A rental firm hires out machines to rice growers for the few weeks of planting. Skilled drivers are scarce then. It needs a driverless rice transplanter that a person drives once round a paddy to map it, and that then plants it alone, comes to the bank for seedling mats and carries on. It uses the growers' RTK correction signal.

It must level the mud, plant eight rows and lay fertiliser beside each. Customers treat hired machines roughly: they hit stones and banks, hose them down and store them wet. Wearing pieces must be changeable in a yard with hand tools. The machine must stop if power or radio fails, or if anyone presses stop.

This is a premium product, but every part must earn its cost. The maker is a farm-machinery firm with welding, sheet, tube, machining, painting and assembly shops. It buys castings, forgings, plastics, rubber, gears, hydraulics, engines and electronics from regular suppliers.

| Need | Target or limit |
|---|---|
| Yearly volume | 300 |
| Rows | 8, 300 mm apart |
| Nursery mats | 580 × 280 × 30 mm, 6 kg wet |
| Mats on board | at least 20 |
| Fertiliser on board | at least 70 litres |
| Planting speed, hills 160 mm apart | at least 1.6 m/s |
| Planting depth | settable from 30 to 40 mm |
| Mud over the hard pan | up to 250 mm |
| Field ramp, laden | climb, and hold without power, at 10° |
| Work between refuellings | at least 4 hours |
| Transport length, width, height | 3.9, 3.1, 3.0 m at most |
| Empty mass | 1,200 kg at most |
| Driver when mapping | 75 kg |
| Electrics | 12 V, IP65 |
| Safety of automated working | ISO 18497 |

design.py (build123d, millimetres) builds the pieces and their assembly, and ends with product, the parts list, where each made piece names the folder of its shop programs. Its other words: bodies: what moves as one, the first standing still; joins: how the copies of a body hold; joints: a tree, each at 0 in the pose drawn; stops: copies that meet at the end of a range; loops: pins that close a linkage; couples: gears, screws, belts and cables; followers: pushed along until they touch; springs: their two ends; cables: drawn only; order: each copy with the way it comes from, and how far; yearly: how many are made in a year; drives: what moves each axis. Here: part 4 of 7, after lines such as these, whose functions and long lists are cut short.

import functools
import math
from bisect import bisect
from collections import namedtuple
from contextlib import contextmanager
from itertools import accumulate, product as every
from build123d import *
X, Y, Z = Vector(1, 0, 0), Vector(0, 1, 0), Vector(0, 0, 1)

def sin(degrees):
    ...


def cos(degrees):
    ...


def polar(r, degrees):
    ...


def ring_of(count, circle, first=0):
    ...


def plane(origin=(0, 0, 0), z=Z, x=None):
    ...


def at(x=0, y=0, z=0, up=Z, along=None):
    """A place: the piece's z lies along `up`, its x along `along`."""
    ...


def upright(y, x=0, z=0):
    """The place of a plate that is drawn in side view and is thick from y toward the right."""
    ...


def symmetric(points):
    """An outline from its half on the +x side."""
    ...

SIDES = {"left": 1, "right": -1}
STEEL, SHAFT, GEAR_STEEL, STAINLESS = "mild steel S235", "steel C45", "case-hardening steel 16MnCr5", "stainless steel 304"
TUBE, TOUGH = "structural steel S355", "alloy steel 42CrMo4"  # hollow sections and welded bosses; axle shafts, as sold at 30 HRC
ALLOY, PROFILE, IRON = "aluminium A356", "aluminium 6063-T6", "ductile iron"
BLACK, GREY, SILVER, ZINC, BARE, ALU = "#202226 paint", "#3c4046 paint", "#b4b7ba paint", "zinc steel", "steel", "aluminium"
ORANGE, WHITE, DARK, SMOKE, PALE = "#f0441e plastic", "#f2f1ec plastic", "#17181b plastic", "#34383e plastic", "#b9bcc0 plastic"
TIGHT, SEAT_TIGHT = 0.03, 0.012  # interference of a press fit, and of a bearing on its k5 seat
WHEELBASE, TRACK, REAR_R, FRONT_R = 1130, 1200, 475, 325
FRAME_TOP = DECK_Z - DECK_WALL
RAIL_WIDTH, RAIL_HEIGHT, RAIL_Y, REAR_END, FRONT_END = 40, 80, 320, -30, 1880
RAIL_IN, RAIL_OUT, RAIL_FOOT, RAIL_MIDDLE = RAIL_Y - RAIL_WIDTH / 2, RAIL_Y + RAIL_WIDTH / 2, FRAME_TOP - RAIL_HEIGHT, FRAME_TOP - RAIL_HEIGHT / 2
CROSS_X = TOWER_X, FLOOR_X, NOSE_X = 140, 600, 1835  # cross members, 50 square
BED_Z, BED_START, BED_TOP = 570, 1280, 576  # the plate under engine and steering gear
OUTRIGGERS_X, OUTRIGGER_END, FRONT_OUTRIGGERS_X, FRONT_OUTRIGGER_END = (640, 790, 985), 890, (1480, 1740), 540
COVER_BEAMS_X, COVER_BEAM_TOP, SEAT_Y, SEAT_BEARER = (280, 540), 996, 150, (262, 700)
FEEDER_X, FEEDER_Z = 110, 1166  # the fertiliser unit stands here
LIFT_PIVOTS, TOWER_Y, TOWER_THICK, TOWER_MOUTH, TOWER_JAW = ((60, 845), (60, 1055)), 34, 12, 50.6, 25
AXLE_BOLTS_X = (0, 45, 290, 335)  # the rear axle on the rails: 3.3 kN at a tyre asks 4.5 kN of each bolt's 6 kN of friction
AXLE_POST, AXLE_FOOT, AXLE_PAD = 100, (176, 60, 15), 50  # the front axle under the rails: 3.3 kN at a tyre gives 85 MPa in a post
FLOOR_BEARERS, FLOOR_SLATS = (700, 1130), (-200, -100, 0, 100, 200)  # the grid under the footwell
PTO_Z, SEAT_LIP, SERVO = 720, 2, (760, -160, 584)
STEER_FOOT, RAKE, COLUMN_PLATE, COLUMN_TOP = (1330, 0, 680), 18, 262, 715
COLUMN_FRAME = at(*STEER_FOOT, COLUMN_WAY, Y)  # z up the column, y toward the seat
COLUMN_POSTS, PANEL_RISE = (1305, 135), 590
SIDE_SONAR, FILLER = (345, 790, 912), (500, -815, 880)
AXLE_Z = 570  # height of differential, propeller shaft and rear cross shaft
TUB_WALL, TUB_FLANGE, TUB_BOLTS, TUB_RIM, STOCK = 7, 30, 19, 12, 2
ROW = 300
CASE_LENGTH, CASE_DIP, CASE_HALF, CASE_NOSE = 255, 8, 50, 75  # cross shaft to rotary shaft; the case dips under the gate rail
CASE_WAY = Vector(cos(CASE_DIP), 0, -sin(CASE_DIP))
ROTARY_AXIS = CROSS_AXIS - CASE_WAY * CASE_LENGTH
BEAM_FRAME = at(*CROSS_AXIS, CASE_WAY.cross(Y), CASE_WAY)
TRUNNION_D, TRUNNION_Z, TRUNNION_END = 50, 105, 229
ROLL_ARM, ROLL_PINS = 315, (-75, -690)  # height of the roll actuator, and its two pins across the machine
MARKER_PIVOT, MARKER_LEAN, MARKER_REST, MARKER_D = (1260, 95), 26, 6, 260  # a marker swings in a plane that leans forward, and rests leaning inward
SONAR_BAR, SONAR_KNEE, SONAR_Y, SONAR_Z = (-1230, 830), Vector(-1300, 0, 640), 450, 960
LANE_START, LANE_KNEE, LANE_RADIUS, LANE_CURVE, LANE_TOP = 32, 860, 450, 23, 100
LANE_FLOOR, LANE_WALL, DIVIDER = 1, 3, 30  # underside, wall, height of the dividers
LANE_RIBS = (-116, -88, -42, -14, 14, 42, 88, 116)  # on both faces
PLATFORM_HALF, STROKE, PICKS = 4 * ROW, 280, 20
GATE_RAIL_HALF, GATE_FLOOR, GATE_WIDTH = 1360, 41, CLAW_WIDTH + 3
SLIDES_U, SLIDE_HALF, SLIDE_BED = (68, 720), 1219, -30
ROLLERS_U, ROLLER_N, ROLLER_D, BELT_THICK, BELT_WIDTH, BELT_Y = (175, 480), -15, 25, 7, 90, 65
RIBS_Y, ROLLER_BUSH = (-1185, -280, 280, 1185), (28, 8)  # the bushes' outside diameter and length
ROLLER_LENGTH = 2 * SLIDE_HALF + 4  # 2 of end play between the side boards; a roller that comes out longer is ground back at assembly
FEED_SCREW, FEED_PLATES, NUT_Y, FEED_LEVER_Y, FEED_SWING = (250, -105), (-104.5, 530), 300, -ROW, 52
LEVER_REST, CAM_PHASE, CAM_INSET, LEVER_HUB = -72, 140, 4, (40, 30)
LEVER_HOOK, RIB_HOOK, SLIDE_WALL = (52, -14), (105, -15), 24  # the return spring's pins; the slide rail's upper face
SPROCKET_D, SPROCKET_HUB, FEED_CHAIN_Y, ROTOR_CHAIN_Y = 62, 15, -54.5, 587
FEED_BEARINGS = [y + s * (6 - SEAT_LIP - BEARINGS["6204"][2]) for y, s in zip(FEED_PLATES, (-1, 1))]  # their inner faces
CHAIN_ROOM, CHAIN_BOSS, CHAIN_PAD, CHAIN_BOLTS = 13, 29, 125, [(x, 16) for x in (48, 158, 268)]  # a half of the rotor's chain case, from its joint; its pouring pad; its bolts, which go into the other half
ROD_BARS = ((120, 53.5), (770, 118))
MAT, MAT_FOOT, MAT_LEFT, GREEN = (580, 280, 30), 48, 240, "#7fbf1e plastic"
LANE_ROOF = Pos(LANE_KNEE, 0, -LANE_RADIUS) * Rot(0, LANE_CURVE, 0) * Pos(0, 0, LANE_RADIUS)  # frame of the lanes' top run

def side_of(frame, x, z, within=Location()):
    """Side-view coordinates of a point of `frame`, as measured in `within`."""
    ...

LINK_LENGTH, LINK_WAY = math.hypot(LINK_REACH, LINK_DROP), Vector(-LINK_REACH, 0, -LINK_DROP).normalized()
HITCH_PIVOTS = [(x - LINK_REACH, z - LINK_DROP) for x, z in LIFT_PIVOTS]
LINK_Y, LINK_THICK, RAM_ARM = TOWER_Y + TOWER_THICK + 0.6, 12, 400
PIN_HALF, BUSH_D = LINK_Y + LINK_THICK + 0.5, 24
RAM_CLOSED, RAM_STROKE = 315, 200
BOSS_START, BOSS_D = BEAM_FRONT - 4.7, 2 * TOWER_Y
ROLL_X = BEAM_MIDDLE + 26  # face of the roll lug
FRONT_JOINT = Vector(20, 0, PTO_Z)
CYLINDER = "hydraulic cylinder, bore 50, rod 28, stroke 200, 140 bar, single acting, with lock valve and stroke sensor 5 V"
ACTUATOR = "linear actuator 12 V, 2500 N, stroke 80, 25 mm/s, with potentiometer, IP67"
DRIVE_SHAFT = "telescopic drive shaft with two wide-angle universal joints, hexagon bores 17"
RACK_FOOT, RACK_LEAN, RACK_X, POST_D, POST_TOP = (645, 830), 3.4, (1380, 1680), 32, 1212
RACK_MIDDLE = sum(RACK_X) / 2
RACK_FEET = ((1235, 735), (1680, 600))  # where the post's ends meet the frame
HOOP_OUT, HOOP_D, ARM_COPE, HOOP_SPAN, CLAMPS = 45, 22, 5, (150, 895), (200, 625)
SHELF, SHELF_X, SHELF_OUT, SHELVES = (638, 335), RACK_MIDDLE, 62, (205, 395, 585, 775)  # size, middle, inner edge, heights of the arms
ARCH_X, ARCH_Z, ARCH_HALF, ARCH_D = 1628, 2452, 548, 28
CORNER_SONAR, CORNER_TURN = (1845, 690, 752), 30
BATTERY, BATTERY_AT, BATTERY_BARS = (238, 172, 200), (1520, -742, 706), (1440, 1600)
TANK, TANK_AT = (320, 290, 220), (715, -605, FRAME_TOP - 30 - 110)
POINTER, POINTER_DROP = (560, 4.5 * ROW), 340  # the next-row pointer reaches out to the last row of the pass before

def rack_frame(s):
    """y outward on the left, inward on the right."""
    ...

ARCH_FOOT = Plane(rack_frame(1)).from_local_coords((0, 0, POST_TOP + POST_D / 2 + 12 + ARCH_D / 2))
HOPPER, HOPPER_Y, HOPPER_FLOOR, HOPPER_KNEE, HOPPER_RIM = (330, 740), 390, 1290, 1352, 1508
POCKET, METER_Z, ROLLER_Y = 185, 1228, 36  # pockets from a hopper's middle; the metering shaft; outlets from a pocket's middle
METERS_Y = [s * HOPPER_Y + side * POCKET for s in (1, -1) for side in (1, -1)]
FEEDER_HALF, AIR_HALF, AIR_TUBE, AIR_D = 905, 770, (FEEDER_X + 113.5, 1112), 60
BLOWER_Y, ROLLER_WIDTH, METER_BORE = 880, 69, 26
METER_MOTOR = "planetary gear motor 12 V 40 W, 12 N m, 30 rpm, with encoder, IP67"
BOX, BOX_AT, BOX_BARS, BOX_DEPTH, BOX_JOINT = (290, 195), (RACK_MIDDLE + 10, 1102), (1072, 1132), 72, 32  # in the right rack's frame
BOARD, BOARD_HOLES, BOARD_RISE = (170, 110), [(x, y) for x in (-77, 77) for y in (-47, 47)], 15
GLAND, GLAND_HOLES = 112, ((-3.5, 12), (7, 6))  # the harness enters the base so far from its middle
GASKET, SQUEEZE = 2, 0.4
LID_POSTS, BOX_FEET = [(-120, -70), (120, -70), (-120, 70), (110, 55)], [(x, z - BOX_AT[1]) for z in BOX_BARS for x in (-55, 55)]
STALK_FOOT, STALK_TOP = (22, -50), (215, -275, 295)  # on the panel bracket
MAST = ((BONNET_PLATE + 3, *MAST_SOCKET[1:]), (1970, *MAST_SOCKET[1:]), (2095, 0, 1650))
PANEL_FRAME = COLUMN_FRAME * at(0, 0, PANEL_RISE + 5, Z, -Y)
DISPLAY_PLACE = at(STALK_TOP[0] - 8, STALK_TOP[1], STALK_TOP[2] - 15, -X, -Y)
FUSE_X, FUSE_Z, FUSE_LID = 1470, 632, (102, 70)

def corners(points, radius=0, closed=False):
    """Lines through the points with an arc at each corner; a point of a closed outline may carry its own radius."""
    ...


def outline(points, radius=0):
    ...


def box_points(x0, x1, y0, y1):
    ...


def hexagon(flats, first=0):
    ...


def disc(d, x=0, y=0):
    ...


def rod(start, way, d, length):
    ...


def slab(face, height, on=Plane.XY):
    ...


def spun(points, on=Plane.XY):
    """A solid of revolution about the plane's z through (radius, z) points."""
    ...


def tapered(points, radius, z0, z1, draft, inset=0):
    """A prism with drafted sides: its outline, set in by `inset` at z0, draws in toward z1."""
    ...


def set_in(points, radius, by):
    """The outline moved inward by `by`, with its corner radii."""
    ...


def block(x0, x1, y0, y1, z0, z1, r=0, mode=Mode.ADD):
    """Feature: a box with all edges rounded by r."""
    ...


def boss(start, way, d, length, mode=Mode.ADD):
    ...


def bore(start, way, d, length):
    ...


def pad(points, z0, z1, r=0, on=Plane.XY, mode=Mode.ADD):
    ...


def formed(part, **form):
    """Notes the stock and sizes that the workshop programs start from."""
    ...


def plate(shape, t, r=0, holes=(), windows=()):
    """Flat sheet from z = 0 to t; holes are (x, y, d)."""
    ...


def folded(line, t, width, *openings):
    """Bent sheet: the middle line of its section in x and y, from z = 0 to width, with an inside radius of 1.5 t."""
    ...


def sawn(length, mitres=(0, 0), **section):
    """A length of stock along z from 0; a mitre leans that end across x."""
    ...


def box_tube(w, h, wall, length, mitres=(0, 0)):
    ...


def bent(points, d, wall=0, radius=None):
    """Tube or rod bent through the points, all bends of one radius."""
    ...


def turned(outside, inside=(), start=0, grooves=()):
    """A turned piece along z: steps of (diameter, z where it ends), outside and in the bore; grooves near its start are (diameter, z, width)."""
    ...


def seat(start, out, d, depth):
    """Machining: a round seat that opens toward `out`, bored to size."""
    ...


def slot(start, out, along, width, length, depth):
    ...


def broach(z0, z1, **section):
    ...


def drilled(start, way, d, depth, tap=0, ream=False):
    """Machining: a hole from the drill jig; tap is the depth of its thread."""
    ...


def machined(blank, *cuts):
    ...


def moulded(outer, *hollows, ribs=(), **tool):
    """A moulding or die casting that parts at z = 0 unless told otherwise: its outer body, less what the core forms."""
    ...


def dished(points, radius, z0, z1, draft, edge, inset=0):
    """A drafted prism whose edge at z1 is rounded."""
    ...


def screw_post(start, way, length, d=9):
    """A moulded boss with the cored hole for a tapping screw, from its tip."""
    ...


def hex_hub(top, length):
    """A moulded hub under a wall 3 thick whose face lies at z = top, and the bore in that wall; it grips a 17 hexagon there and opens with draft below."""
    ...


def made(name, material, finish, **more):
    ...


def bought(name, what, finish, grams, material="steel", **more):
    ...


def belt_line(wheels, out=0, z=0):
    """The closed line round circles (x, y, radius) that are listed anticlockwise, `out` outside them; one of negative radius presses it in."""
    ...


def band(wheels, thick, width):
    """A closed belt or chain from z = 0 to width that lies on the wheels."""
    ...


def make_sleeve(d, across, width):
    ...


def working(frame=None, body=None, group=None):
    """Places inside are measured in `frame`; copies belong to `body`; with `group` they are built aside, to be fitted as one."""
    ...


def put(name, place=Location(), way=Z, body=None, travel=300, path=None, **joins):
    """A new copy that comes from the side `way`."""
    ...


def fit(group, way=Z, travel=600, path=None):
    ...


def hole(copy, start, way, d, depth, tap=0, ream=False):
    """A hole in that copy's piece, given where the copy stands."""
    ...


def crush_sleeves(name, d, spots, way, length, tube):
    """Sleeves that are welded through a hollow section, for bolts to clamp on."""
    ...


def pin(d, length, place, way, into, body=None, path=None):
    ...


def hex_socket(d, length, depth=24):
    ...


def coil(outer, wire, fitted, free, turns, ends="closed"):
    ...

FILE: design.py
@made("Marker wheel", "PP", ORANGE)
def make_marker_wheel():
    r = MARKER_D / 2
    with BuildPart() as outer:
        add(spun([(r - 42, 0), (r - 30, 0), (r - 30.2, 4), (r - 38, 4), (r - 38.3, 16), (r - 41.3, 16)]))
        add(spun([(52, 0), (59, 0), (58.8, 4), (52.2, 4)]))
        add(spun([(6.3, 0), (20, 0), (19.8, 4), (10, 4), (9.6, 20), (6.15, 20)]))
        for k in range(6):
            add(Rot(0, 0, 60 * k) * tapered(box_points(12, r - 36, -7, 7), 0, 0, 3.6, 2))
            add(Rot(0, 0, 60 * k) * tapered(box_points(8.5, r - 40, -1.4, 1.4), 0, 1, 12, 1.5))
            add(Rot(0, 0, 60 * k) * tapered([(r - 39, -2), (r - 14, -2), (r, 14), (r - 3, 16.6), (r - 16, 2), (r - 39, 2)], 0, 0, 36, 1))
    return moulded(outer.part)


@bought("Retaining ring", "push-on retaining ring 12, stainless steel", BARE, 2, "stainless steel")
def make_retaining_ring():
    return plate(disc(24), 2, holes=[(0, 0, 12)])


@made("Sonar stay", TUBE, GREY)
def make_sonar_stay():
    """From the cap of a planting case; drawn in side view from that point."""
    foot = ROTARY_AXIS - CASE_WAY * (CASE_HALF + 4)
    line = [foot, foot - CASE_WAY * 150, SONAR_KNEE, Vector(SONAR_BAR[0], 0, 715), Vector(SONAR_BAR[0], 0, SONAR_BAR[1] - 20)]
    return bent([tuple(p - foot) for p in line], 22, 2, 44)


@made("Sonar bar", STEEL, GREY)
def make_sonar_bar():
    return box_tube(30, 40, 2, 2 * SONAR_Y + 60)


@made("Sonar tab", STEEL, GREY)
def make_sonar_tab():
    return plate(box_points(-22, 22, 0, SONAR_Z - SONAR_BAR[1] + 15), 4, 4)


@made("Arm shield", STEEL, "#f2f1ec paint")
def make_arm_shield():
    return folded([(1, -45), (1, 0), (215, 22)], 2, 400)


@bought("Sonar", "ultrasonic obstacle sensor 12 V, 40 kHz, in hood, IP67", DARK, 450, "PA6")
def make_sonar():
    """It looks along +z from its back."""
    with BuildPart() as sonar:
        block(-52, 52, -50, 50, 0, 100, 18)
        add(Solid.make_cone(14, 30, 22, Plane((0, 0, 78))), mode=Mode.SUBTRACT)
        boss((0, 0, 77), Z, 18, 6)
    return sonar.part


# ---------------------------------------------------------------- platform
@made("Gate rail", "aluminium 5052-H32", ALU)
def make_gate_rail():
    """z across the machine; the claws pass through its eight gates."""
    gates = [Solid.make_box(34, 40, GATE_WIDTH, Plane((-10, -10, GATE_RAIL_HALF + ROW * (k - 3.5) - GATE_WIDTH / 2))) for k in range(8)]
    return folded([(-1.5, 22), (-1.5, -1.5), (GATE_FLOOR - 1.5, -1.5), (GATE_FLOOR - 1.5, -52)], 3, 2 * GATE_RAIL_HALF, *gates)


@made("Slide button", "acetal (POM)", WHITE)
def make_slide_button():
    return turned([(18, 8.3), (31.6, 23)], [(9, 12), (14, 23)])


@made("Loose button", "acetal (POM)", WHITE)
def make_loose_button():
    """It carries a rail and leaves it 3 of play each way; two close buttons in the lower rail guide the platform."""
    return turned([(14, 9), (26, 23)], [(9, 12), (14, 23)])


@made("Slide rail", PROFILE, ALU)
def make_slide_rail():
    half = lambda wall: [(wall, 0), (wall, -27), (10, -27), (10, -23), (16, -23), (16, -8)]
    return sawn(2 * SLIDE_HALF, type="polygon", outline=half(SLIDE_WALL) + [(-x, y) for x, y in reversed(half(20))])


@made("Platform rib", "aluminium 5052-H32", ALU)
def make_platform_rib():
    start, end = SLIDES_U[0] + SLIDE_WALL, SLIDES_U[1] - SLIDES_U[0] - SLIDE_WALL - 20
    blank = plate([(0, LANE_FLOOR), (0, -26), (26, -34), (76, -34, 6), (84, -64, 6), (108, -64, 6), (116, -34, 6), (end - 90, -34), (end - 40, -26), (end, -26), (end, LANE_FLOOR)], 6, holes=[(u - start, ROLLER_N, ROLLER_D + 0.4) for u in ROLLERS_U])
    return machined(blank, *(seat((u - start, ROLLER_N, 6), Z, ROLLER_BUSH[0], 7) for u in ROLLERS_U))


@bought("Roller bush", "plain bush 25 x 28 x 8, self-lubricating, fibre-filled polymer", SMOKE, 1.5, "PBT-GF30")
def make_roller_bush():
    return make_sleeve(ROLLER_D + 0.25, ROLLER_BUSH[0] + 0.08, ROLLER_BUSH[1])


@made("Feed roller", STAINLESS, BARE)
def make_feed_roller():
    return sawn(ROLLER_LENGTH, type="tube", d=ROLLER_D, wall=1.5)


@bought("Driven roller", f"hollow shaft 25 h6 x 18, hardened stainless steel, cut to {ROLLER_LENGTH}", BARE, 4500, "stainless steel 420, hardened")
def make_driven_roller():
    """The rollers of the clutch run on it."""
    return sawn(ROLLER_LENGTH, type="tube", d=ROLLER_D, wall=3.5)


@bought("Feed belt", "studded feed belt 90 x 675 with hinge-pin joint, stretched 2% on fitting", "black rubber", 260, "rubber", flexible=True)
def make_feed_belt():
    span, r = ROLLERS_U[1] - ROLLERS_U[0], ROLLER_D / 2
    with BuildPart() as belt:
        add(band([(0, 0, r), (span, 0, r)], BELT_THICK - 2, BELT_WIDTH))
        for x in range(5, span, 25):
            block(x, x + 5, r + 1, LANE_FLOOR + LANE_WALL + 4 - ROLLER_N, 4, BELT_WIDTH - 4)
    return belt.part


@bought("One-way clutch", "drawn cup roller clutch with bearings HFL2530, 25 x 32 x 30", BARE, 44)
def make_one_way_clutch():
    return make_sleeve(ROLLER_D - TIGHT, 32 + TIGHT, LEVER_HUB[1])


@made("Lever hub", STEEL, ZINC)
def make_lever_hub():
    """It backs the clutch's thin cup over its whole length."""
    return make_sleeve(32, LEVER_HUB[0] - 0.06, LEVER_HUB[1])


@made("Feed lever", SHAFT, ZINC)
def make_feed_lever():
    """The cams strike its tip at each end of the platform's stroke; the slot is its stop."""
    arc = Wire(Edge.make_three_point_arc(*(polar(40, -FEED_SWING * f) for f in (0, 0.5, 1))))
    way = Face(arc.offset_2d(4.1))
    blank = plate([(-26, 32, 25), (-26, -24, 22), (26, -46, 8), (52, -22, 8), (76, -8, 4), (76, 6, 4), (45, 12)], 6, holes=[(0, 0, LEVER_HUB[0] - 2)], windows=[way])
    return machined(blank, seat((0, 0, 6), Z, LEVER_HUB[0], 7))


def hooks():
    """The pins of the feed lever's spring."""
    return Vector(RIB_HOOK), Vector(ROLLERS_U[0], ROLLER_N) + Vector(LEVER_HOOK).rotate(Axis.Z, LEVER_REST)


@made("Return spring", STAINLESS, BARE)
def make_return_spring():
    return coil(9, 1, round((hooks()[1] - hooks()[0]).length - 8, 1), 65, 50, "hooks")


@made("Feed cam", SHAFT, ZINC)
def make_feed_cam():
    return machined(plate([(-19, -19, 18), (20, -19, 10), (54, -4, 4), (54, 6, 4), (20, 19, 10), (-19, 19, 18)], 10), drilled((0, 0, 10), -Z, 20.02, 12, ream=True))


SCREW_NAME = f"self-reversing lead screw 25 x {2 * STROKE // PICKS}, stroke {STROKE}, with pawl nut"


@bought("Feed screw", SCREW_NAME, BARE, 3200)
def make_feed_screw():
    steps = [(20, FEED_BEARINGS[0]), (19.5, FEED_CHAIN_Y - SPROCKET_HUB), (20, FEED_CHAIN_Y), (25, FEED_BEARINGS[1]), (20, ROTOR_CHAIN_Y + CHAIN_BOSS + 5)]
    return turned(steps, start=FEED_LEVER_Y - STROKE / 2 - 15)


@bought("Feed nut", SCREW_NAME, "bronze", 450, "bronze")
def make_feed_nut():
    with BuildPart() as nut:
        pad(box_points(-20, 20, -20, 33), -20, 20, 4)
        block(-38, 38, 31, 39, -20, 20)
        bore((0, 0, -20), Z, 25.1, 40)
    return nut.part


@made("Nut bracket", STEEL, ZINC)
def make_nut_bracket():
    u, n, end = SLIDES_U[0] + SLIDE_WALL + 2.5, FEED_SCREW[1] + 41.5, FEED_SCREW[0] + 42
    taper = slab(outline([(u + 22, -1), (end + 1, -1), (end + 1, 115), (FEED_SCREW[0] - 40, 105), (u + 22, 0)]), 20, Plane.XZ.offset(-n - 10))
    return folded([(u, -2), (u, n), (end, n)], 5, 160, taper)


def along_lane(points, start):
    """A section (across, off the slope) carried up the slope, round the knee and along the top run."""
    face = lambda place: place * (Plane.YZ * outline(points))
    knee = face(Pos(LANE_KNEE, 0, 0))
    return Solid.extrude(knee, X * (start - LANE_KNEE)).fuse(Solid.revolve(knee, LANE_CURVE, Axis((LANE_KNEE, 0, -LANE_RADIUS), Y)),
                                                             Solid.extrude(face(LANE_ROOF), Plane(LANE_ROOF).x_dir * (LANE_TOP + 40)))


@made("Lane", "PP", WHITE)
def make_lane():
    edge, floor = ROW / 2 - 0.3, LANE_FLOOR + LANE_WALL
    ribs = [p for y in LANE_RIBS for p in ((y + 1.5, floor), (y + 1, floor + 4), (y - 1, floor + 4), (y - 1.5, floor))[::-1]]
    wall = [(edge - 10, floor), (edge - 8.5, DIVIDER), (edge - 0.6, DIVIDER), (edge, LANE_FLOOR)]
    section = [(-y, n) for y, n in reversed(wall)] + ribs + wall
    top = Plane(LANE_ROOF).from_local_coords((LANE_TOP, 0, LANE_FLOOR))
    ends = slab(outline([(LANE_START, -200), (LANE_START, LANE_FLOOR), (LANE_START + 3, 8), (LANE_START + 40, 40), (top.X - 4, 40), (top.X + 4, -200)]), 400, Plane.XZ.offset(-200))
    tunnels = [along_lane([(s * y, n) for y, n in ((edge - 7.2, 0), (edge - 5.6, DIVIDER - LANE_WALL), (edge + 2, DIVIDER - LANE_WALL), (edge + 2, 0))], LANE_START - 1) for s in (1, -1)]
    windows = [slab(outline(box_points(ROLLERS_U[0] - 22, ROLLERS_U[1] + 22, s * BELT_Y - 47, s * BELT_Y + 47), 4), 12) for s in (1, -1)]
    niche = lambda s, wall, reach: tapered(box_points(ROLLERS_U[0] - 15 - wall, ROLLERS_U[0] + 15 + wall, *sorted((s * (ROW / 2 - LEVER_HUB[1] / 2 - 1.5 - wall), s * reach))), 0, LANE_FLOOR - 1 + wall, 5.6 + wall, 2)  # over the feed lever's hub
    bead = lambda y, u: Pos(u, y, 0) * (Plane.YZ * outline(symmetric([(0.9, LANE_FLOOR - 2.5), (1.4, LANE_FLOOR + 1)])))
    beads = [Solid.extrude(bead(y, u), X * length) for y in LANE_RIBS for u, length in ((ROLLERS_U[1] + 30, 180), (SLIDES_U[1] + 35, 100))]
    under = along_lane([(-250, -300), (250, -300), (250, LANE_FLOOR), (-250, LANE_FLOOR)], -100)
    return moulded((along_lane(section, 0) & ends).fuse(*beads, *(niche(s, 2.3, edge - 2) for s in (1, -1))), *tunnels, *(niche(s, 0, edge) for s in (1, -1)), *windows, under=under)


@made("Lane comb", "PP", ORANGE)
def make_lane_comb():
    """The pull-out extension of a lane, open toward -z."""
    shape = box_points(0, 170, -ROW / 2 + 4, ROW / 2 - 4)
    slots = [slab(outline(box_points(48, 155, y - 11, y + 11), 8), 20) for y in range(-120, 121, 40)]
    return moulded(tapered(shape, 12, 0, 16, 3), tapered(shape, 12, -1, 13, 3, 3), *slots, ribs=[screw_post((25, s * BELT_Y, 4), Z, 10) for s in (1, -1)])


def side_board(hand):
    """Drawn in side view, open toward the lanes."""
    roof = lambda u, n: side_of(LANE_ROOF, u, n)
    knee = LANE_KNEE + LANE_RADIUS * sin(LANE_CURVE / 2) / cos(LANE_CURVE / 2)
    shape = [(44, -35, 6), (knee - 7, -35, LANE_RADIUS - 35), (*roof(LANE_TOP + 50, -35), 6), (*roof(LANE_TOP + 60, -5), 8), (*roof(LANE_TOP - 10, 46), 30), (knee + 9, 46, LANE_RADIUS - 60), (100, 46, 20), (44, 14, 8)]
    shape = [(x, hand * y, r) for x, y, r in shape]
    notches = [tapered(box_points(u - 24, u + 24, *sorted((hand * 20, hand * 70))), 0, -1, 21, 1) for u in (ROD_BARS[0][0] + 8, ROD_BARS[1][0] - 22)]
    return moulded(dished(shape, 0, 0, 24, 2, 4.5), dished(shape, 0, -1, 21, 2, 1.5, 3), *notches)


@made("Right side board", "PP", ORANGE)
def make_right_side_board():
    return side_board(1)


@made("Left side board", "PP", ORANGE)
def make_left_side_board():
    return side_board(-1)


@made("Lower rod stay", STEEL, SILVER)
def make_lower_rod_stay():
    return plate([(-18, -16), (22, -16), (76, 25), (76, 64), (44, 64), (44, 30), (-18, 4)], 3, 4)


@made("Upper rod stay", STEEL, SILVER)
def make_upper_rod_stay():
    return plate([(-18, -16), (24, -16), (44, 30), (48, 75), (64, 130), (38, 130), (12, 60), (12, 20), (-18, 4)], 3, 4)


@made("Rod bar", STEEL, SILVER)
def make_rod_bar():
    return sawn(2 * SLIDE_HALF, type="rect", w=10, h=10)


@made("Retaining rod", STEEL, SILVER)
def make_retaining_rod():
    (low, n), (high, top) = ROD_BARS
    return bent([(low - 20, 0, n - 7.5), (high - 130, 0, n - 7.5), (high - 30, 0, top - 7.5), (high + 15, 0, top - 7.5)], 5)


def seedlings(length, first=0):
    """A root mat with its tufts, in rows between the retaining rods."""
    tufts = []
    for i, j in every(range(first, int(length / 48)), range(-2, 3)):
        x, y, high = 26 + 48 * i, 56 * j, 135 + 14 * ((i * 3 + j * 2) % 4)
        tufts.append(Solid.make_loft([Wire.make_polygon([(x + a + lean, y + b, z) for a, b in ring_of(4, wide, 45)]) for z, wide, lean in ((20, 60, 0), (high, 24, 5 * ((i + j) % 3 - 1)))], ruled=True))
    with BuildPart() as mat:
        block(0, length, -MAT[1] / 2 + 1, MAT[1] / 2 - 1, 0, MAT[2] - 5)
        block(0, length, -8, 8, 0, 2, mode=Mode.SUBTRACT)
        add(tufts)
    return mat.part


@bought("Seedling mat", "rice seedling mat 580 x 280", GREEN, 6000, "soil and seedlings", prop=True)
def make_seedling_mat():
    return seedlings(MAT[0])


@bought("Started mat", "rice seedling mat 580 x 280, partly planted", GREEN, 2200, "soil and seedlings", prop=True)
def make_started_mat():
    return seedlings(MAT_LEFT - MAT_FOOT, 2)


# ---------------------------------------------------------------- lift linkage and power take-off
def link(pins):
    blank = plate(Face(belt_line([(0, 0, 25), (RAM_ARM, -4, 32), (LINK_LENGTH, 0, 25), (RAM_ARM, 4, 32)])), LINK_THICK)
    return machined(blank, *(drilled((x, 0, LINK_THICK), -Z, BUSH_D, LINK_THICK + 2, ream=True) for x in pins))


@made("Lower link", STEEL, BLACK)
def make_lower_link():
    return link((0, LINK_LENGTH))


@made("Top link", STEEL, BLACK)
def make_top_link():
    return link((0, RAM_ARM, LINK_LENGTH))


@made("Link tie", STEEL, BLACK)
def make_link_tie():
    return sawn(2 * LINK_Y, type="tube", d=40, wall=4)


@bought("Link bush", "plain bush 20 x 24 x 12, bronze", "bronze", 14, "bronze")
def make_link_bush():
    return make_sleeve(20.03, BUSH_D + TIGHT, LINK_THICK)


@made("Link pin", SHAFT, ZINC)
def make_link_pin():
    return turned([(19.95, PIN_HALF), (30, PIN_HALF + 6)], start=-PIN_HALF)


@made("Hitch plate", STEEL, BLACK)
def make_hitch_plate():
    (x, low), (_, high) = HITCH_PIVOTS
    at_beam = lambda u, z: side_of(BEAM_FRAME, u, z)
    shape = [at_beam(BOSS_START + 14, TRUNNION_Z - 20), at_beam(TRUNNION_END - 6, TRUNNION_Z - 20), (x + 30, low - 20, 40), (x + 30, high + 30, 28), (x - 30, high + 30, 28),
             at_beam(ROLL_X + 30.4, ROLL_ARM + 40), at_beam(ROLL_X + 30.4, ROLL_ARM - 60)]
    return machined(plate(shape, TOWER_THICK), *(drilled((x, z, TOWER_THICK), -Z, 20, TOWER_THICK + 2, ream=True) for z in (low, high)))


@made("Hitch boss", TUBE, BLACK)
def make_hitch_boss():
    length = TRUNNION_END - BOSS_START - 0.5
    return turned([(BOSS_D, length)], [(TRUNNION_D, length)])


@made("Roll bracket", STEEL, BLACK)
def make_roll_bracket():
    return plate(box_points(ROLL_PINS[0] - 18, TOWER_Y + TOWER_THICK, -22, 22), 10, 6)


def eye(d, half):
    return rod((0, -half, 0), Y, d, 2 * half)


@bought("Lift cylinder", CYLINDER, BLACK, 2850)
def make_lift_cylinder():
    """z from its foot pin."""
    with BuildPart() as cylinder:
        add([eye(40, TOWER_Y - 0.3), turned([(60, 268), (64, 287)], start=18)])
        for z in (45, 250):
            boss((25, 0, z), X, 20, 16)
        boss((26, 0, 75), X, 14, 18)  # the sensor's M12 socket
        bore((0, 0, 26), Z, 50.1, RAM_STROKE + 36)
        bore((0, 0, 260), Z, 28.1, 30)
        add(eye(20.05, 50), mode=Mode.SUBTRACT)
    return cylinder.part


@bought("Lift ram", CYLINDER, "chrome", 1900)
def make_lift_ram():
    """z from its pin, away from the cylinder."""
    reach = RAM_CLOSED - 26
    with BuildPart() as ram:
        add([eye(38, LINK_Y - 0.6), turned([(50, 36 - reach), (28, -12)], start=-reach)])
        add(eye(20.05, 50), mode=Mode.SUBTRACT)
    return ram.part


@bought("Roll actuator", ACTUATOR, GREY, 2600, "aluminium and steel")
def make_roll_actuator():
    """x from its pin toward the rod; z along the pin."""
    with BuildPart() as actuator:
        boss((0, 0, 0), Z, 28, 20)
        block(0, 40, -10, 10, 2, 18)
        block(35, 95, -26, 78, -14, 34, 10)
        boss((90, 0, 10), X, 42, 350)
        boss((90, 52, 10), X, 46, 120)
        bore((0, 0, 0), Z, 12, 20)
        bore((300, 0, 10), X, 20.1, 140)
    return actuator.part


@bought("Roll rod", ACTUATOR, "chrome", 500)
def make_roll_rod():
    span = ROLL_PINS[0] - ROLL_PINS[1]
    with BuildPart() as ram:
        boss((span, 0, 0), Z, 28, 20)
        boss((340, 0, 10), X, 19.9, span - 340)
        bore((span, 0, 0), Z, 12, 20)
    return ram.part


@made("Front drive shaft", SHAFT, ZINC)
def make_front_drive_shaft():
    return sawn(FLOOR_X + 33 + 24 - FRONT_JOINT.X - 33, type="hex", af=17)


def yoke(d, length, hexagon_bore=0, start=62):
    """A fork with its pin along x and its shank along z."""
    with BuildPart() as fork:
        for s in (1, -1):
            pad([(-10, -10, 9), (10, -10, 9), (8, 33), (-8, 33)], 18, 24, on=plane((0, 0, 0), X * s, Y * s))
        block(-24, 24, -9, 9, 30, 37)
        boss((0, 0, 30), Z, 28, start - 30)
        if length > start:
            add(slab(outline(hexagon(17)) if d == 17 else disc(d), length - start, Plane.XY.offset(start)))
        bore((-24, 0, 0), X, 11.1, 48)
        if hexagon_bore:
            pad(hexagon(hexagon_bore), 32 if length == start else 150, length, mode=Mode.SUBTRACT)
    return fork.part


@bought("End yoke", DRIVE_SHAFT, "blackened steel", 190)
def make_end_yoke():
    return yoke(28, 62, 17)


@bought("Joint cross", DRIVE_SHAFT, BARE, 70)
def make_joint_cross():
    with BuildPart() as cross:
        for way, collar in ((X, 14), (Y, 13)):
            boss(way * -17.8, way, collar, 35.6)
            boss(way * -24, way, 11, 48)
    return cross.part


@bought("Sliding tube", DRIVE_SHAFT, "blackened steel", 1300)
def make_sliding_tube():
    return yoke(27, 480, 17.1)


@bought("Sliding bar", DRIVE_SHAFT, BARE, 950)
def make_sliding_bar():
    return yoke(17, 440)


# ---------------------------------------------------------------- racks and arch
def rack_post(s):
    spot = lambda x, z: tuple(Plane(rack_frame(s)).from_local_coords((x, 0, z)))
    (rear, low), (front, deep), foot = *RACK_FEET, s * (RAIL_OUT + 8)
    return bent([(rear, foot, low), (rear, s * 655, low), spot(RACK_X[0], 135), spot(RACK_X[0], POST_TOP), spot(RACK_X[1], POST_TOP), spot(RACK_X[1], -110), (front, s * 520, deep), (front, foot, deep)], POST_D, 2.5, 64)


@made("Left rack post", TUBE, BLACK)
def make_left_rack_post():
    return rack_post(1)


@made("Right rack post", TUBE, BLACK)
def make_right_rack_post():
    return rack_post(-1)


@made("Post foot", STEEL, BLACK)
def make_post_foot():
    return plate(box_points(-72, 25, -25, 72), 8, 8)


@made("Arch pad", STEEL, BLACK)
def make_arch_pad():
    return plate(box_points(-55, 55, -42, 42), 6, 8)


@made("Shelf hoop", TUBE, GREY)
def make_shelf_hoop():
    half, (low, high) = (RACK_X[1] - RACK_X[0]) / 2, HOOP_SPAN
    return bent([(-half, 0, low), (-half, 0, high), (half, 0, high), (half, 0, low)], HOOP_D, 2, 55)


@made("Hoop handle", STEEL, GREY)
def make_hoop_handle():
    return bent([(-90, 0, 0), (-90, 0, 40), (-80, 56, 104), (80, 56, 104), (90, 0, 40), (90, 0, 0)], 8, 0, 20)

@made("Shelf arm", STEEL, GREY)
def make_shelf_arm():
    """Its end is coped to the hoop."""
    return machined(box_tube(20, 20, 2, SHELF_OUT + SHELF[1] - 8 - HOOP_OUT - ARM_COPE), slot((0, 10, -ARM_COPE - 10), Y, Z, HOOP_D + 0.06, HOOP_D + 20.06, 21))


@made("Hoop clamp", PROFILE, ALU)
def make_hoop_clamp():
    """A saddle between post and hoop, which the bolt draws together."""
    near, far = POST_D / 2 / sin(60), HOOP_OUT - HOOP_D / 2 / sin(60)
    return sawn(60, type="polygon", outline=[(0, near), (19, near - 11), (19, far + 11), (0, far), (-19, far + 11), (-19, near - 11)])


@made("Shelf", "PP", PALE)
def make_shelf():
    """From the middle of its inner edge, on the arms."""
    half, width = SHELF[0] / 2, SHELF[1]
    shape, arms = box_points(-half, half, 0, width), [s * (RACK_X[1] - RACK_X[0]) / 2 for s in (1, -1)]
    rims = [tapered(box_points(x - 2, x + 2, 30, width - 30), 1.5, 3, 22, 1.5) for x in (9 - half, half - 9)]
    rims += [tapered(box_points(s * start, s * (half - 35), y - 2, y + 2), 1.5, 3, high, 1.5) for s in (1, -1) for y, start, high in ((9, 110, 22), (width - 9, half - 70, 12))]
    rims.append(Solid.make_loft([Pos(0, width - 9, z) * corners(box_points(-x, x, -y, y), 0, True) for x, y, z in ((95, 2.2, 3), (68, 1.6, 26))]))
    holes = [tapered(box_points(x - 11, x + 11, y - 11, y + 11), 4, -1, 5, 2) for x in (-255, -220, -185, -85, -50, 50, 85, 185, 220, 255) for y in range(62, width - 40, 42)]
    notches = [tapered(box_points(x - 36, x + 36, -5, 12), 0, -27, 0, 2) for x in arms]
    return moulded(dished(shape, 18, -26, 3.5, 3, 4).fuse(*rims), dished(shape, 18, -27, 0, 3, 1, 3.2), *holes, *notches, parting=-26)


@made("Arch", TUBE, BLACK)
def make_arch():
    side = [(RACK_MIDDLE - 60, ARCH_FOOT.Y, ARCH_FOOT.Z), (ARCH_X + 20, ARCH_FOOT.Y, ARCH_FOOT.Z), (ARCH_X, ARCH_HALF, ARCH_Z)]
    return bent([*side, *((x, -y, z) for x, y, z in side[::-1])], ARCH_D, 2, 60)


@made("Antenna plate", STEEL, BLACK)
def make_antenna_plate():
    return plate([(-150, -105), (-150, 105), (45, 105), (45, -400), (-45, -400), (-45, -105)], 4, 10, holes=[(-125, 0, 22)])


@made("Sonar arm", TUBE, BLACK)
def make_sonar_arm():
    """x forward from the rack post, in its plane."""
    return bent([(0, 0, 0), (45, 0, 0), (95, 0, -75), (CORNER_SONAR[0] - RACK_X[1] - POST_D / 2, 0, -75)], 20, 2, 40)


@made("Corner tab", STEEL, BLACK)
def make_corner_tab():
    return folded([(2, -22), (2, 22), (2 - 85 * sin(CORNER_TURN), 22 + 85 * cos(CORNER_TURN))], 4, 60)


@made("Row pointer", STEEL, SILVER)
def make_row_pointer():
    return bent([(0, 0, 0), (0, POINTER[1] - POINTER[0], 0), (0, POINTER[1] - POINTER[0], -POINTER_DROP)], 8, 0, 20)


@made("Battery bar", TUBE, BLACK)
def make_battery_bar():
    return box_tube(30, 30, 3, -BATTERY_AT[1] + BATTERY[1] / 2 + 30 - RAIL_OUT)


@made("Battery tray", STEEL, BLACK)
def make_battery_tray():
    half = BATTERY[0] / 2 - 1.8
    return folded([(-half - 1, 30), (-half - 1, 1), (half + 1, 1), (half + 1, 30)], 2, BATTERY[1] + 56)


@made("Battery strap", STEEL, BLACK)
def make_battery_strap():
    half, high = BATTERY[1] / 2 + 5.2, BATTERY[2] + 3.5
    side = [(half + 23, 1), (half, 1), (half, high)]
    return folded([*((-y, z) for y, z in side), *side[::-1]], 2, 30)


@bought("Battery", "starter battery 12 V 55 Ah, 238 x 172 x 200, with 200 A terminal fuse", "#d5d6d2 plastic", 15500, "lead-acid")
def make_battery():
    length, width, high = BATTERY
    with BuildPart() as battery:
        block(2 - length / 2, length / 2 - 2, 2 - width / 2, width / 2 - 2, 0, high - 25, 4)
        block(-length / 2, length / 2, -width / 2, width / 2, high - 30, high, 5)
        for x in (-35, 35):
            boss((x, 55, high), Z, 18, 18)
    return battery.part


@made("Battery cover", "PP", DARK)
def make_battery_cover():
    """z = 0 lies on the battery; its dome covers the terminals."""
    shape, dome = box_points(-BATTERY[0] / 2 - 1, BATTERY[0] / 2 + 1, -BATTERY[1] / 2 - 1, BATTERY[1] / 2 + 1), box_points(-56, 56, -74, 78)
    body = lambda wall, low: dished(shape, 5, low, wall, 1, 2 + wall, -wall).fuse(dished(dome, 14, -1, 24 + wall, 3, 4 + wall, -wall))
    return moulded(body(2.5, -55), body(0, -56), parting=-55)


@made("Fuel tank", "HDPE", "#3f4a52 plastic")
def make_fuel_tank():
    """It hangs under the floor; z = 0 is its seam."""
    shape = box_points(-TANK[0] / 2, TANK[0] / 2, -TANK[1] / 2, TANK[1] / 2)
    sump = box_points(-60.5, 60.5, -90, 90)  # it lies between the straps

    def hull(wall):
        floor = wall - TANK[2] / 2
        solid = dished(shape, 45, 0, -floor, 2, 32 - wall, wall).fuse(dished(shape, 45, 0, floor, 2, 32 - wall, wall), dished(sump, 20, -100, floor - 12, 2, 6 - wall, wall)).clean()
        return solid.fillet(1 + wall, [edge for edge in solid.edges() if abs(edge.center().Z - floor) < 1e-3 and abs(edge.center().X) < 62 and abs(edge.center().Y) < 91])
    return formed(hull(0) - hull(4), kind="roto", outer=hull(0), parting=0)


@made("Tank strap", STEEL, ZINC)
def make_tank_strap():
    half = TANK[1] / 2 + 1.2
    side = [(half + 30, -1), (half, -1), (half, -TANK[2] - 1)]
    return folded([*((-y, z) for y, z in side), *side[::-1]], 2, 28)


@bought("Filler neck", "fuel filler neck 50 with vented cap", DARK, 300, "steel and plastic")
def make_filler_neck():
    with BuildPart() as neck:
        add(turned([(50, 0), (62, 26)], [(44, 0), (3, 26)], -90))
        block(-25, 25, 23, 32, -55, -15)
    return neck.part


# ---------------------------------------------------------------- fertiliser unit
@made("Feeder rail", STEEL, BLACK)
def make_feeder_rail():
    outlets = [rod((0, -10, FEEDER_HALF + y + s * ROLLER_Y), Y, 34, 20) for y in METERS_Y for s in (1, -1)]
    return folded([(-76, -32), (-76, 1.5), (76, 1.5), (76, -32)], 3, 2 * FEEDER_HALF, *outlets)


@made("Metering housing", "PP", DARK)
def make_metering_housing():
    """From the rail up; its two spigots feed two rows."""
    high, shape = HOPPER_FLOOR - FEEDER_Z - 3, box_points(-50, 50, -78, 78)
    spigots = [Solid.make_cone(15, 16, 41, Plane((0, s * ROLLER_Y, -40))) for s in (1, -1)]
    outer = tapered(shape, 8, high, 0, 2).fuse(tapered(box_points(-66, 66, -98, 98), 10, high, high - 4, 3), *spigots)
    return moulded(outer, tapered(shape, 8, high + 1, 3.5, 2, 3.5), *(Solid.make_cone(12, 13, 46, Plane((0, s * ROLLER_Y, -41))) for s in (1, -1)), parting=high, pull=-Z)


@made("Metering roller", "acetal (POM)", WHITE)
def make_metering_roller():
    """Its cells carry 120 cm3 of granules down in a turn; the vanes pass the housing closer than a granule is thick."""
    vanes = [polar(r, 22.5 * k + a) for k in range(16) for r, a in ((34.5, -3), (43.5, -2.2), (43.5, 2.2), (34.5, 3))]
    hub, way = hex_hub(ROLLER_WIDTH, 40)
    return moulded(tapered(vanes, 0, 0, ROLLER_WIDTH, 0.6), Solid.make_cone(31, 30.3, ROLLER_WIDTH - 2, Plane((0, 0, -1))), way, ribs=[hub])


@made("Metering shaft", STAINLESS, BARE)
def make_metering_shaft():
    return sawn(2 * max(METERS_Y) + 250, type="hex", af=17)


@made("Metering journal", "acetal (POM)", WHITE)
def make_metering_journal():
    """It turns with the hexagon shaft in the housing's wall; its flange lies between wall and roller."""
    return machined(turned([(34, 2), (METER_BORE - 0.3, 10)], [(17, 10)]), broach(0, 10, type="hex", af=17.1))


@made("Meter bracket", STEEL, BLACK)
def make_meter_bracket():
    rise = METER_Z - FEEDER_Z - 3
    return folded([(-1.5, rise + 40), (-1.5, 1.5), (-50, 1.5)], 3, 90, rod((-10, rise, 45), X, 32, 20))


@bought("Metering motor", METER_MOTOR, BLACK, 1100)
def make_metering_motor():
    with BuildPart() as motor:
        add(turned([(66, 45), (52, 115)]))
        bore((0, 0, 0), Z, 28.1, 30)
    return motor.part


@bought("Metering output", METER_MOTOR, BARE, 100)
def make_metering_output():
    return hex_socket(28, 29.9, 20)


@made("Hopper", "PP", "#8d7c88 plastic")
def make_hopper():
    """From its floor up: two pockets under one rim."""
    top, knee, shape = HOPPER_RIM - HOPPER_FLOOR, HOPPER_KNEE - HOPPER_FLOOR, box_points(-HOPPER[0] / 2, HOPPER[0] / 2, -HOPPER[1] / 2, HOPPER[1] / 2)

    def body(wall, over):
        rows = ((wall, 76, 106, 16), (knee + wall / 2, 152, 174, 34), (top - 20, 158, 180, 36))
        pockets = [Solid.make_loft([Pos(0, s * POCKET, z) * corners(box_points(wall - x, x - wall, wall - y, y - wall), r - wall, True) for z, x, y, r in rows], ruled=True) for s in (1, -1)]
        return tapered(shape, 38, top + over, top - 32 + wall, 3, wall).fuse(*pockets)
    mouths = [tapered(box_points(-42, 42, s * POCKET - 70, s * POCKET + 70), 10, 4, -1, 3) for s in (1, -1)]
    return moulded(body(0, 0), body(3.4, 0.1), *mouths, parting=top, pull=-Z)


@made("Hopper lid", "PP", "#a9a6b6 plastic")
def make_hopper_lid():
    """z = 0 lies on the hopper's rim."""
    shape = box_points(-HOPPER[0] / 2 - 5, HOPPER[0] / 2 + 5, -HOPPER[1] / 2 - 5, HOPPER[1] / 2 + 5)
    domes = lambda wall, low: [dished(box_points(-138, 138, s * POCKET - 158, s * POCKET + 158), 36, low, 28 - wall, 20, 10 - wall, wall) for s in (1, -1)]
    grips = [tapered(box_points(x * (HOPPER[0] / 2 + 3.5), x * (HOPPER[0] / 2 + 16), y - 22, y + 22), 3, -18, -14, 3) for x in (1, -1) for y in (-POCKET, POCKET)]
    return moulded(dished(shape, 43, -18, 3, 2, 4).fuse(*domes(0, 1), *grips), dished(shape, 43, -19, 0, 2, 1, 3).fuse(*domes(3, -0.1)), parting=-18)


@made("Air tube", STEEL, GREY)
def make_air_tube():
    outlets = [drilled((-AIR_D / 2, 0, AIR_HALF + y + s * ROLLER_Y), X, 20, 8) for y in METERS_Y for s in (1, -1)]
    return machined(sawn(2 * AIR_HALF, type="tube", d=AIR_D, wall=1.5), *outlets)


@bought("Air tee", "injector tee for a 28 mm granule hose", DARK, 45, "PP")
def make_air_tee():
    """From the middle of its barrel; the spigot of a metering housing enters from above."""
    reach, high = AIR_TUBE[0] - AIR_D / 2 - FEEDER_X, FEEDER_Z - AIR_TUBE[1] - 27
    with BuildPart() as tee:
        boss((-50, 0, 0), X, 28, reach + 49.5)
        boss((0, 0, 0), X, 20 + TIGHT, reach + 6)
        boss((0, 0, 0), Z, 37, high)
        bore((-50, 0, 0), X, 22, 70)
        bore((0, 0, 0), X, 15, reach + 6)
        bore((0, 0, 5), Z, 30.6, high)
    return tee.part


@bought("Tube plug", "ribbed plug for tube 60 x 1.5", DARK, 14, "LDPE")
def make_tube_plug():
    with BuildPart() as stopper:
        add(turned([(AIR_D - 3 + TIGHT, 0), (AIR_D, 5)], start=-14))
        bore((0, 0, -14), Z, AIR_D - 8, 16)
    return stopper.part


@made("Air tube stay", STEEL, GREY)
def make_air_tube_stay():
    return plate(box_points(-20, 20, AIR_TUBE[1] - 12, FEEDER_Z - 6), 6, 3)


@bought("Blower", "radial blower 12 V 180 W with cowl", "#ecebe4 plastic", 3200, "PP and steel")
def make_blower():
    """Its volute hangs under the rail's end, and its motor stands beside it; from the middle of its lug."""
    with BuildPart() as blower:
        add(spun([(0, -112), (100, -112, 25), (118, -72, 25), (100, -38, 20), (46, -34), (46, 128, 10), (0, 132)], Plane((0, 75, 0))))
        block(-45, 45, -30, 40, 3, 13)
        boss((AIR_TUBE[0] - FEEDER_X, 40, AIR_TUBE[1] - FEEDER_Z), -Y, AIR_D + 6, BLOWER_Y + 40 - AIR_HALF)
        block(-75, -40, 50, 100, 30, 110, 8)
        with Locations((0, 75, 0)):
            for d, z, count in ((244, -76, 8), (128, -34, 4)):  # the screwed seams of volute and motor
                boss((0, 0, z - 3), Z, d, 9)
                for x, y in ring_of(count, d, 22.5):
                    boss((x, y, z - 5), Z, 16, 13)
                    boss((x, y, z + 8), Z, 9, 3)
    return blower.part


@bought("Discharge box", "fertiliser discharge valve with shutter and hose spigot 60", "#ecebe4 plastic", 1400, "PP")
def make_discharge_box():
    """It stands across the rail's end; from the middle of its lug."""
    with BuildPart() as box:
        block(-45, 45, -40, 30, 3, 13)
        block(-205, -82, -55, 45, -75, 78, 10)
        block(-90, 60, -92, -32, -30, 120, 18)
        block(-190, -100, -60, -50, -45, 45, 3)
    return box.part


# ---------------------------------------------------------------- sensors and controls
def box_outline():
    x, y = BOX[0] / 2, BOX[1] / 2
    return [(-x, -y, 22), (x, -y, 22), (x, y - 25, 60), (-x, y, 22)]


@made("Box bar", STEEL, BLACK)
def make_box_bar():
    half = (RACK_X[1] - RACK_X[0]) / 2 + 10
    return plate(box_points(-half, half, -14, 14), 5, 3)


@made("Controller base", "ASA", DARK)
def make_controller_base():
    """A tray that is open toward +z."""
    posts = [screw_post((x, y, BOARD_RISE), -Z, BOARD_RISE - 2) for x, y in BOARD_HOLES]
    posts += [Solid.make_cone(5.6, 5.2, high, Plane((x, y, 0))) for spots, high in ((LID_POSTS, BOX_JOINT), (BOX_FEET, 13.4)) for x, y in spots]
    holes = [Solid.make_cone(r + 0.006 * high, r - 0.006 * high, high + 1, Plane((x, y, -0.5))) for spots, high, r in ((LID_POSTS, BOX_JOINT, 2.75), (BOX_FEET, 11.2, 1.85)) for x, y in spots]
    return moulded(tapered(box_outline(), 0, BOX_JOINT, 0, 3).cut(*holes), tapered(box_outline(), 0, BOX_JOINT + 1, 3, 3, 3), Solid.make_cone(13, 13.2, 5, Plane((-GLAND, 0, -1))), ribs=posts, parting=BOX_JOINT, pull=-Z)


@made("Controller lid", "ASA", DARK)
def make_controller_lid():
    posts = [screw_post((x, y, BOX_JOINT), Z, BOX_DEPTH - BOX_JOINT - 2) for x, y in LID_POSTS]
    swell = lambda wall: dished([(-106, -56, 16), (92, -56, 16), (66, 40, 45), (-106, 56, 16)], 0, BOX_DEPTH - 1 - wall, BOX_DEPTH + 6 - wall, 35, 5 - wall, wall / 2)
    return moulded(dished(box_outline(), 0, BOX_JOINT, BOX_DEPTH, 3, 14).fuse(swell(0)), dished(box_outline(), 0, BOX_JOINT - 14, BOX_DEPTH - 3, 3, 11, 2.3).fuse(swell(3)), parting=BOX_JOINT, ribs=posts)


@made("Controller gasket", "silicone", "black rubber")
def make_controller_gasket():
    """Its eyes seal the lid's screws."""
    eyes = [outline(box_points(x - 7, x + 7, *sorted((y - math.copysign(7, y), math.copysign(120, y)))), 6) for x, y in LID_POSTS]
    window = outline(set_in(box_outline(), 0, 6)).cut(*eyes).faces().sort_by(SortBy.AREA)[-1]
    return plate(box_outline(), GASKET, holes=[(x, y, 5) for x, y in LID_POSTS], windows=[window])


@bought("Gland", "cable entry seal 26 for one conduit 12 and one lead 6, epdm", "black rubber", 5, "rubber EPDM")
def make_gland():
    with BuildPart() as gland:
        add(turned([(32, 0), (26.2, 8)], start=-3))
        for y, d in GLAND_HOLES:
            bore((0, y, -3), Z, d, 11)
    return gland.part


@bought("Grommet", "edge grommet 70, epdm", "black rubber", 14, "rubber EPDM")
def make_grommet():
    return turned([(80, 0), (70.04, 9)], [(62, 9)], -3)


@made("Controller board", "FR4", "green")
def make_controller_board():
    return plate(box_points(-BOARD[0] / 2, BOARD[0] / 2, -BOARD[1] / 2, BOARD[1] / 2), 1.6, holes=[(x, y, 5.5) for x, y in BOARD_HOLES])


@made("Lamp bracket", STEEL, BLACK)
def make_lamp_bracket():
    return plate(box_points(-32, 32, -20, 115), 5, 12)


@bought("Signal tower", "signal tower 12 V, three LED tiers, 60 mm, IP65", "#e6e2d6 plastic", 420, "PC")
def make_signal_tower():
    return turned([(62, 50), (56, 53), (60, 95), (56, 98), (60, 140), (56, 143), (60, 200)])


GNSS = "RTK satellite receiver with inertial unit, 12 V, CAN"


@bought("Antenna base", GNSS, DARK, 1200, "ABS")
def make_antenna_base():
    with BuildPart() as base:
        add(dished(box_points(-125, 125, -88, 88), 40, 62, 0, 10, 10))
        pad(box_points(-65, -35, -55, 55), 0, 7, 8, mode=Mode.SUBTRACT)
    return base.part


@bought("Antenna dome", GNSS, ORANGE, 500, "ASA")
def make_antenna_dome():
    return Part([dished(box_points(-125, 125, -88, 88), 40, 62, 118, 16, 22)])


@bought("Status lamp", "status lamp and buzzer in a hood, 12 V", SMOKE, 800, "ABS")
def make_status_lamp():
    with BuildPart() as hood:
        pad([(-62, 0), (62, 0), (62, -30), (45, -125), (-62, -105)], -62, 62, 10, Plane.XZ)
        block(-70, 20, -70, 70, -85, -40, 8)
    return hood.part


@bought("Radio", "radio modem 12 V for corrections and remote stop, with two whip aerials", DARK, 650, "aluminium")
def make_radio():
    with BuildPart() as radio:
        block(-38, 38, -90, 90, 0, 40, 6)
        for y, length in ((-78, 190), (-45, 170)):
            add(spun([(0, 35), (7, 35), (6, 80), (3.5, 85), (3.5, length), (0, length + 2)], Plane((0, y, 0))))
    return radio.part


@made("Display stalk", STEEL, BLACK)
def make_display_stalk():
    return bent([(*STALK_FOOT, 0), (*STALK_FOOT, 100), (*STALK_TOP[:2], 105), STALK_TOP], 16, 2, 32)


@made("Display plate", STEEL, BLACK)
def make_display_plate():
    return machined(plate([(-15, -122), (65, -122), (40, 25), (-40, 25)], 4, 6), drilled((38, -99, 4), -Z, 22, 6, ream=True))


@bought("Display", "colour display 7 inch with keys, 12 V, CAN, IP65", DARK, 1100, "ABS")
def make_display():
    """It faces +z."""
    with BuildPart() as display:
        block(-112, 112, -72, 72, 0, 48, 12)
        block(-95, 55, -52, 52, 45, 49, mode=Mode.SUBTRACT)
        for y in (-40, -13, 14, 41):
            boss((83, y, 45), Z, 17, 5)
    return display.part


@bought("Speed lever", "hand lever with friction detent and potentiometer", DARK, 450, "steel and plastic")
def make_speed_lever():
    with BuildPart() as lever:
        block(-14, 14, -14, 14, 0, 40, 4)
        add(bent([(0, 0, 30), (0, 0, 110), (190, 30, 130), (200, 45, 200)], 12, 0, 24))
        add(spun([(0, 0), (12, 0), (19, 45), (15, 70, 8), (0, 74)], plane((198, 42, 185), (10, 15, 70))))
    return lever.part


@bought("Brake pedal", "floor pedal with return spring, parking latch and switch", DARK, 900)
def make_brake_pedal():
    with BuildPart() as pedal:
        pad(box_points(-56, 56, -20, 20), 0, 6, 8)
        block(-30, 30, -18, 18, 2, 28, 4)
        add(slab(outline([(10, 15), (24, 20), (-20, 150), (-34, 145)]), 12, Plane.XZ.offset(-6)))
        add(plane((-28, 0, 150), (-1, 0, 0.8), Y) * dished(box_points(-50, 50, -32, 32), 12, -6, 12, 5, 4))
    return pedal.part


@made("Centre mast", STAINLESS, BLACK)
def make_centre_mast():
    return bent(list(MAST), 8, 0, 20)


@bought("Mast lamp", "sighting lamp 12 V 1 W on a push-on socket 8", DARK, 60, "PC")
def make_mast_lamp():
    with BuildPart() as sight:
        add(spun([(0, 0), (8, 0), (17, 45, 30), (14, 95, 10), (0, 105)]))
        bore((0, 0, 0), Z, 8 - TIGHT, 25)
    return sight.part


@bought("Fuse box", "fuse and relay box 12 V: starter stud, 80 A main fuse and relay, stop relay, five load relays, twelve blade fuses, six reversing motor drivers, IP67", DARK, 1000, "PA6")
def make_fuse_box():
    """Its lid stands out through the side plate, and opens from beside the machine."""
    with BuildPart() as box:
        block(-70, 70, -45, 45, 0, 48, 3)
        block(-FUSE_LID[0] / 2, FUSE_LID[0] / 2, -FUSE_LID[1] / 2, FUSE_LID[1] / 2, -30, 10, 6)
    return box.part


@bought("Lift valve", "proportional lift valve 12 V, 15 l/min, with relief at 140 bar", ALU, 1900, "aluminium")
def make_lift_valve():
    with BuildPart() as valve:
        block(-40, 40, -30, 30, 0, 55, 3)
        block(-108, 108, -20, 20, 0, 6)
        boss((-85, 0, 30), X, 36, 170)
    return valve.part


def carrier_frame():
    """The welded frame; returns its members by name, and those of a pair by side."""
    f = {}
    with working(group="carrier frame"):
        f["cross"] = {TOWER_X: put("Cross member", at(TOWER_X, -RAIL_IN, FRAME_TOP - 25, Y))}
        f["rail"] = rails = {s: put("Frame rail", at(REAR_END, s * RAIL_Y, RAIL_MIDDLE, X), Y * s, weld=f["cross"][TOWER_X]) for s in (1, -1)}
        f["cross"].update({x: put("Cross member", at(x, -RAIL_IN, FRAME_TOP - 25, Y), weld=list(rails.values())) for x in CROSS_X[1:]})
        f["front"] = put("Front plate", at(FRONT_END, 0, 0, X), X, weld=list(rails.values()))
        put("Front guard", at(FRONT_END + 6, 0, 615), X, weld=f["front"])
        f["side"] = {s: put("Side plate", upright(s * (RAIL_OUT - 3) + 3), -Z, weld=[rails[s], f["front"]]) for s in (1, -1)}
        f["bed"] = put("Engine bed", Pos(0, 0, BED_Z), -Z, weld=[*f["side"].values(), f["front"]])
        f["tower"] = [put("Tower plate", upright(s * (TOWER_Y + TOWER_THICK / 2) + TOWER_THICK / 2), -X, weld=f["cross"][TOWER_X]) for s in (1, -1)]
        f["hanger"] = put("Shaft hanger", at(TOWER_X, 0, PTO_Z, X), -Z, weld=f["cross"][TOWER_X])
        f["transmission"] = put("Transmission plate", at(FLOOR_X + 25, 0, 0, X), X, weld=f["cross"][FLOOR_X])
        f["servo"] = put("Servo shelf", Pos(*SERVO), X, weld=f["transmission"])
        f["battery"] = {x: put("Battery bar", at(x, -RAIL_OUT, BATTERY_AT[2] - 17, -Y, Z), -Y, weld=f["side"][-1]) for x in BATTERY_BARS}
        f.update(outrigger={}, foot={}, cleat={}, feeder={}, sonar={})
        posts = {x: [] for x in COVER_BEAMS_X}
        for s in (1, -1):
            for x in (*OUTRIGGERS_X, *FRONT_OUTRIGGERS_X):
                f["outrigger"][x, s] = put("Outrigger" if x in OUTRIGGERS_X else "Front outrigger", at(x, s * RAIL_OUT, FRAME_TOP - 15, Y * s, Z), Y * s, weld=rails[s])
            put("Boarding step", at(sum(OUTRIGGERS_X[1:]) / 2, s * (OUTRIGGER_END - 15), FRAME_TOP - 30, Z, X * s), -Z, weld=[f["outrigger"][x, s] for x in OUTRIGGERS_X[1:]])
            crush_sleeves("Rail sleeve", 20, [(x, s * RAIL_OUT, RAIL_MIDDLE) for x in AXLE_BOLTS_X], Y * -s, RAIL_WIDTH, rails[s])
            post = put("Axle post", at(WHEELBASE, s * RAIL_Y, RAIL_FOOT, -Z), -Z, weld=rails[s])
            f["foot"][s] = put("Axle foot", Pos(WHEELBASE, s * RAIL_Y, AXLE_Z + AXLE_PAD), -Z, weld=post)
            for x in FLOOR_BEARERS:
                f["cleat"][x, s] = put("Floor cleat", at(x, s * RAIL_IN, FRAME_TOP - 40, Z, X * -s), weld=rails[s])
            post = put("Feeder post", at(FEEDER_X, s * RAIL_Y, FRAME_TOP, Z, Y), weld=rails[s])
            f["feeder"][s] = put("Feeder pad", Pos(FEEDER_X, s * RAIL_Y, FEEDER_Z - 8), weld=post)
            for x in COVER_BEAMS_X:
                posts[x].append(put("Cover post", Pos(x, s * RAIL_Y, FRAME_TOP), weld=rails[s]))
        f["beam"] = {x: put("Cover beam", at(x, -OUTRIGGER_END, COVER_BEAM_TOP - 15, Y), weld=posts[x]) for x in COVER_BEAMS_X}
        f["seat"] = {s: put("Seat bearer", at(SEAT_BEARER[0], s * SEAT_Y, COVER_BEAM_TOP + RAIL_HEIGHT / 2, X), weld=list(f["beam"].values())) for s in (1, -1)}
        for side, s in SIDES.items():
            put(f"{side.title()} handrail", way=Y * s, weld=[f["outrigger"][OUTRIGGERS_X[0], s], f["beam"][COVER_BEAMS_X[0]]])
        f["sonar"] = {s: put("Side sonar tab", upright(s * (SIDE_SONAR[1] - 2) + 2), -Z, weld=f["beam"][COVER_BEAMS_X[0]]) for s in (1, -1)}
        f["filler"] = put("Filler tab", upright(FILLER[1] + 36), -Z, weld=f["beam"][COVER_BEAMS_X[1]])
        posts = [put("Column post", Pos(COLUMN_POSTS[0], s * COLUMN_POSTS[1], BED_TOP), weld=f["bed"]) for s in (1, -1)]
        with working(COLUMN_FRAME):
            f["column"] = put("Column plate", at(0, 0, COLUMN_PLATE, Z, Y), weld=posts)
            tube = put("Column tube", Pos(0, 0, COLUMN_PLATE + 12), weld=f["column"])
            f["panel"] = put("Panel bracket", at(0, 0, PANEL_RISE, Z, -Y), weld=tube)
            f["head"] = put("Column head", Pos(0, 0, COLUMN_TOP - 24), weld=tube)
        with working(PANEL_FRAME):
            stalk = put("Display stalk", weld=f["panel"])
            f["display"] = put("Display plate", DISPLAY_PLACE, -X, weld=stalk)
    fit("carrier frame")
    return f


def across(x, y, z, s=1, turn=0):
    """A place on a cross shaft: z toward the side s, x up and turned forward by `turn`."""
    return at(x, y, z, Y * s, (sin(turn), 0, cos(turn)))


def meshing(toward, teeth_here, teeth_there):
    """The turn of a gear that lies `toward` degrees forward of straight above one whose tooth is up."""
    pitch = 360 / teeth_there
    return (toward + 180 + toward * teeth_here / teeth_there) % pitch - pitch / 2


def dowels(spots, way, into, depth=TUB_RIM + 1):
    """They stand out of a case's joint along `way`, and set the bearings of its other half in line."""
    for spot in map(Vector, spots):
        hole(into, spot, -way, 8, depth, ream=True)
        pin(8, 20, at(*(spot - way * 10), way), way, into)
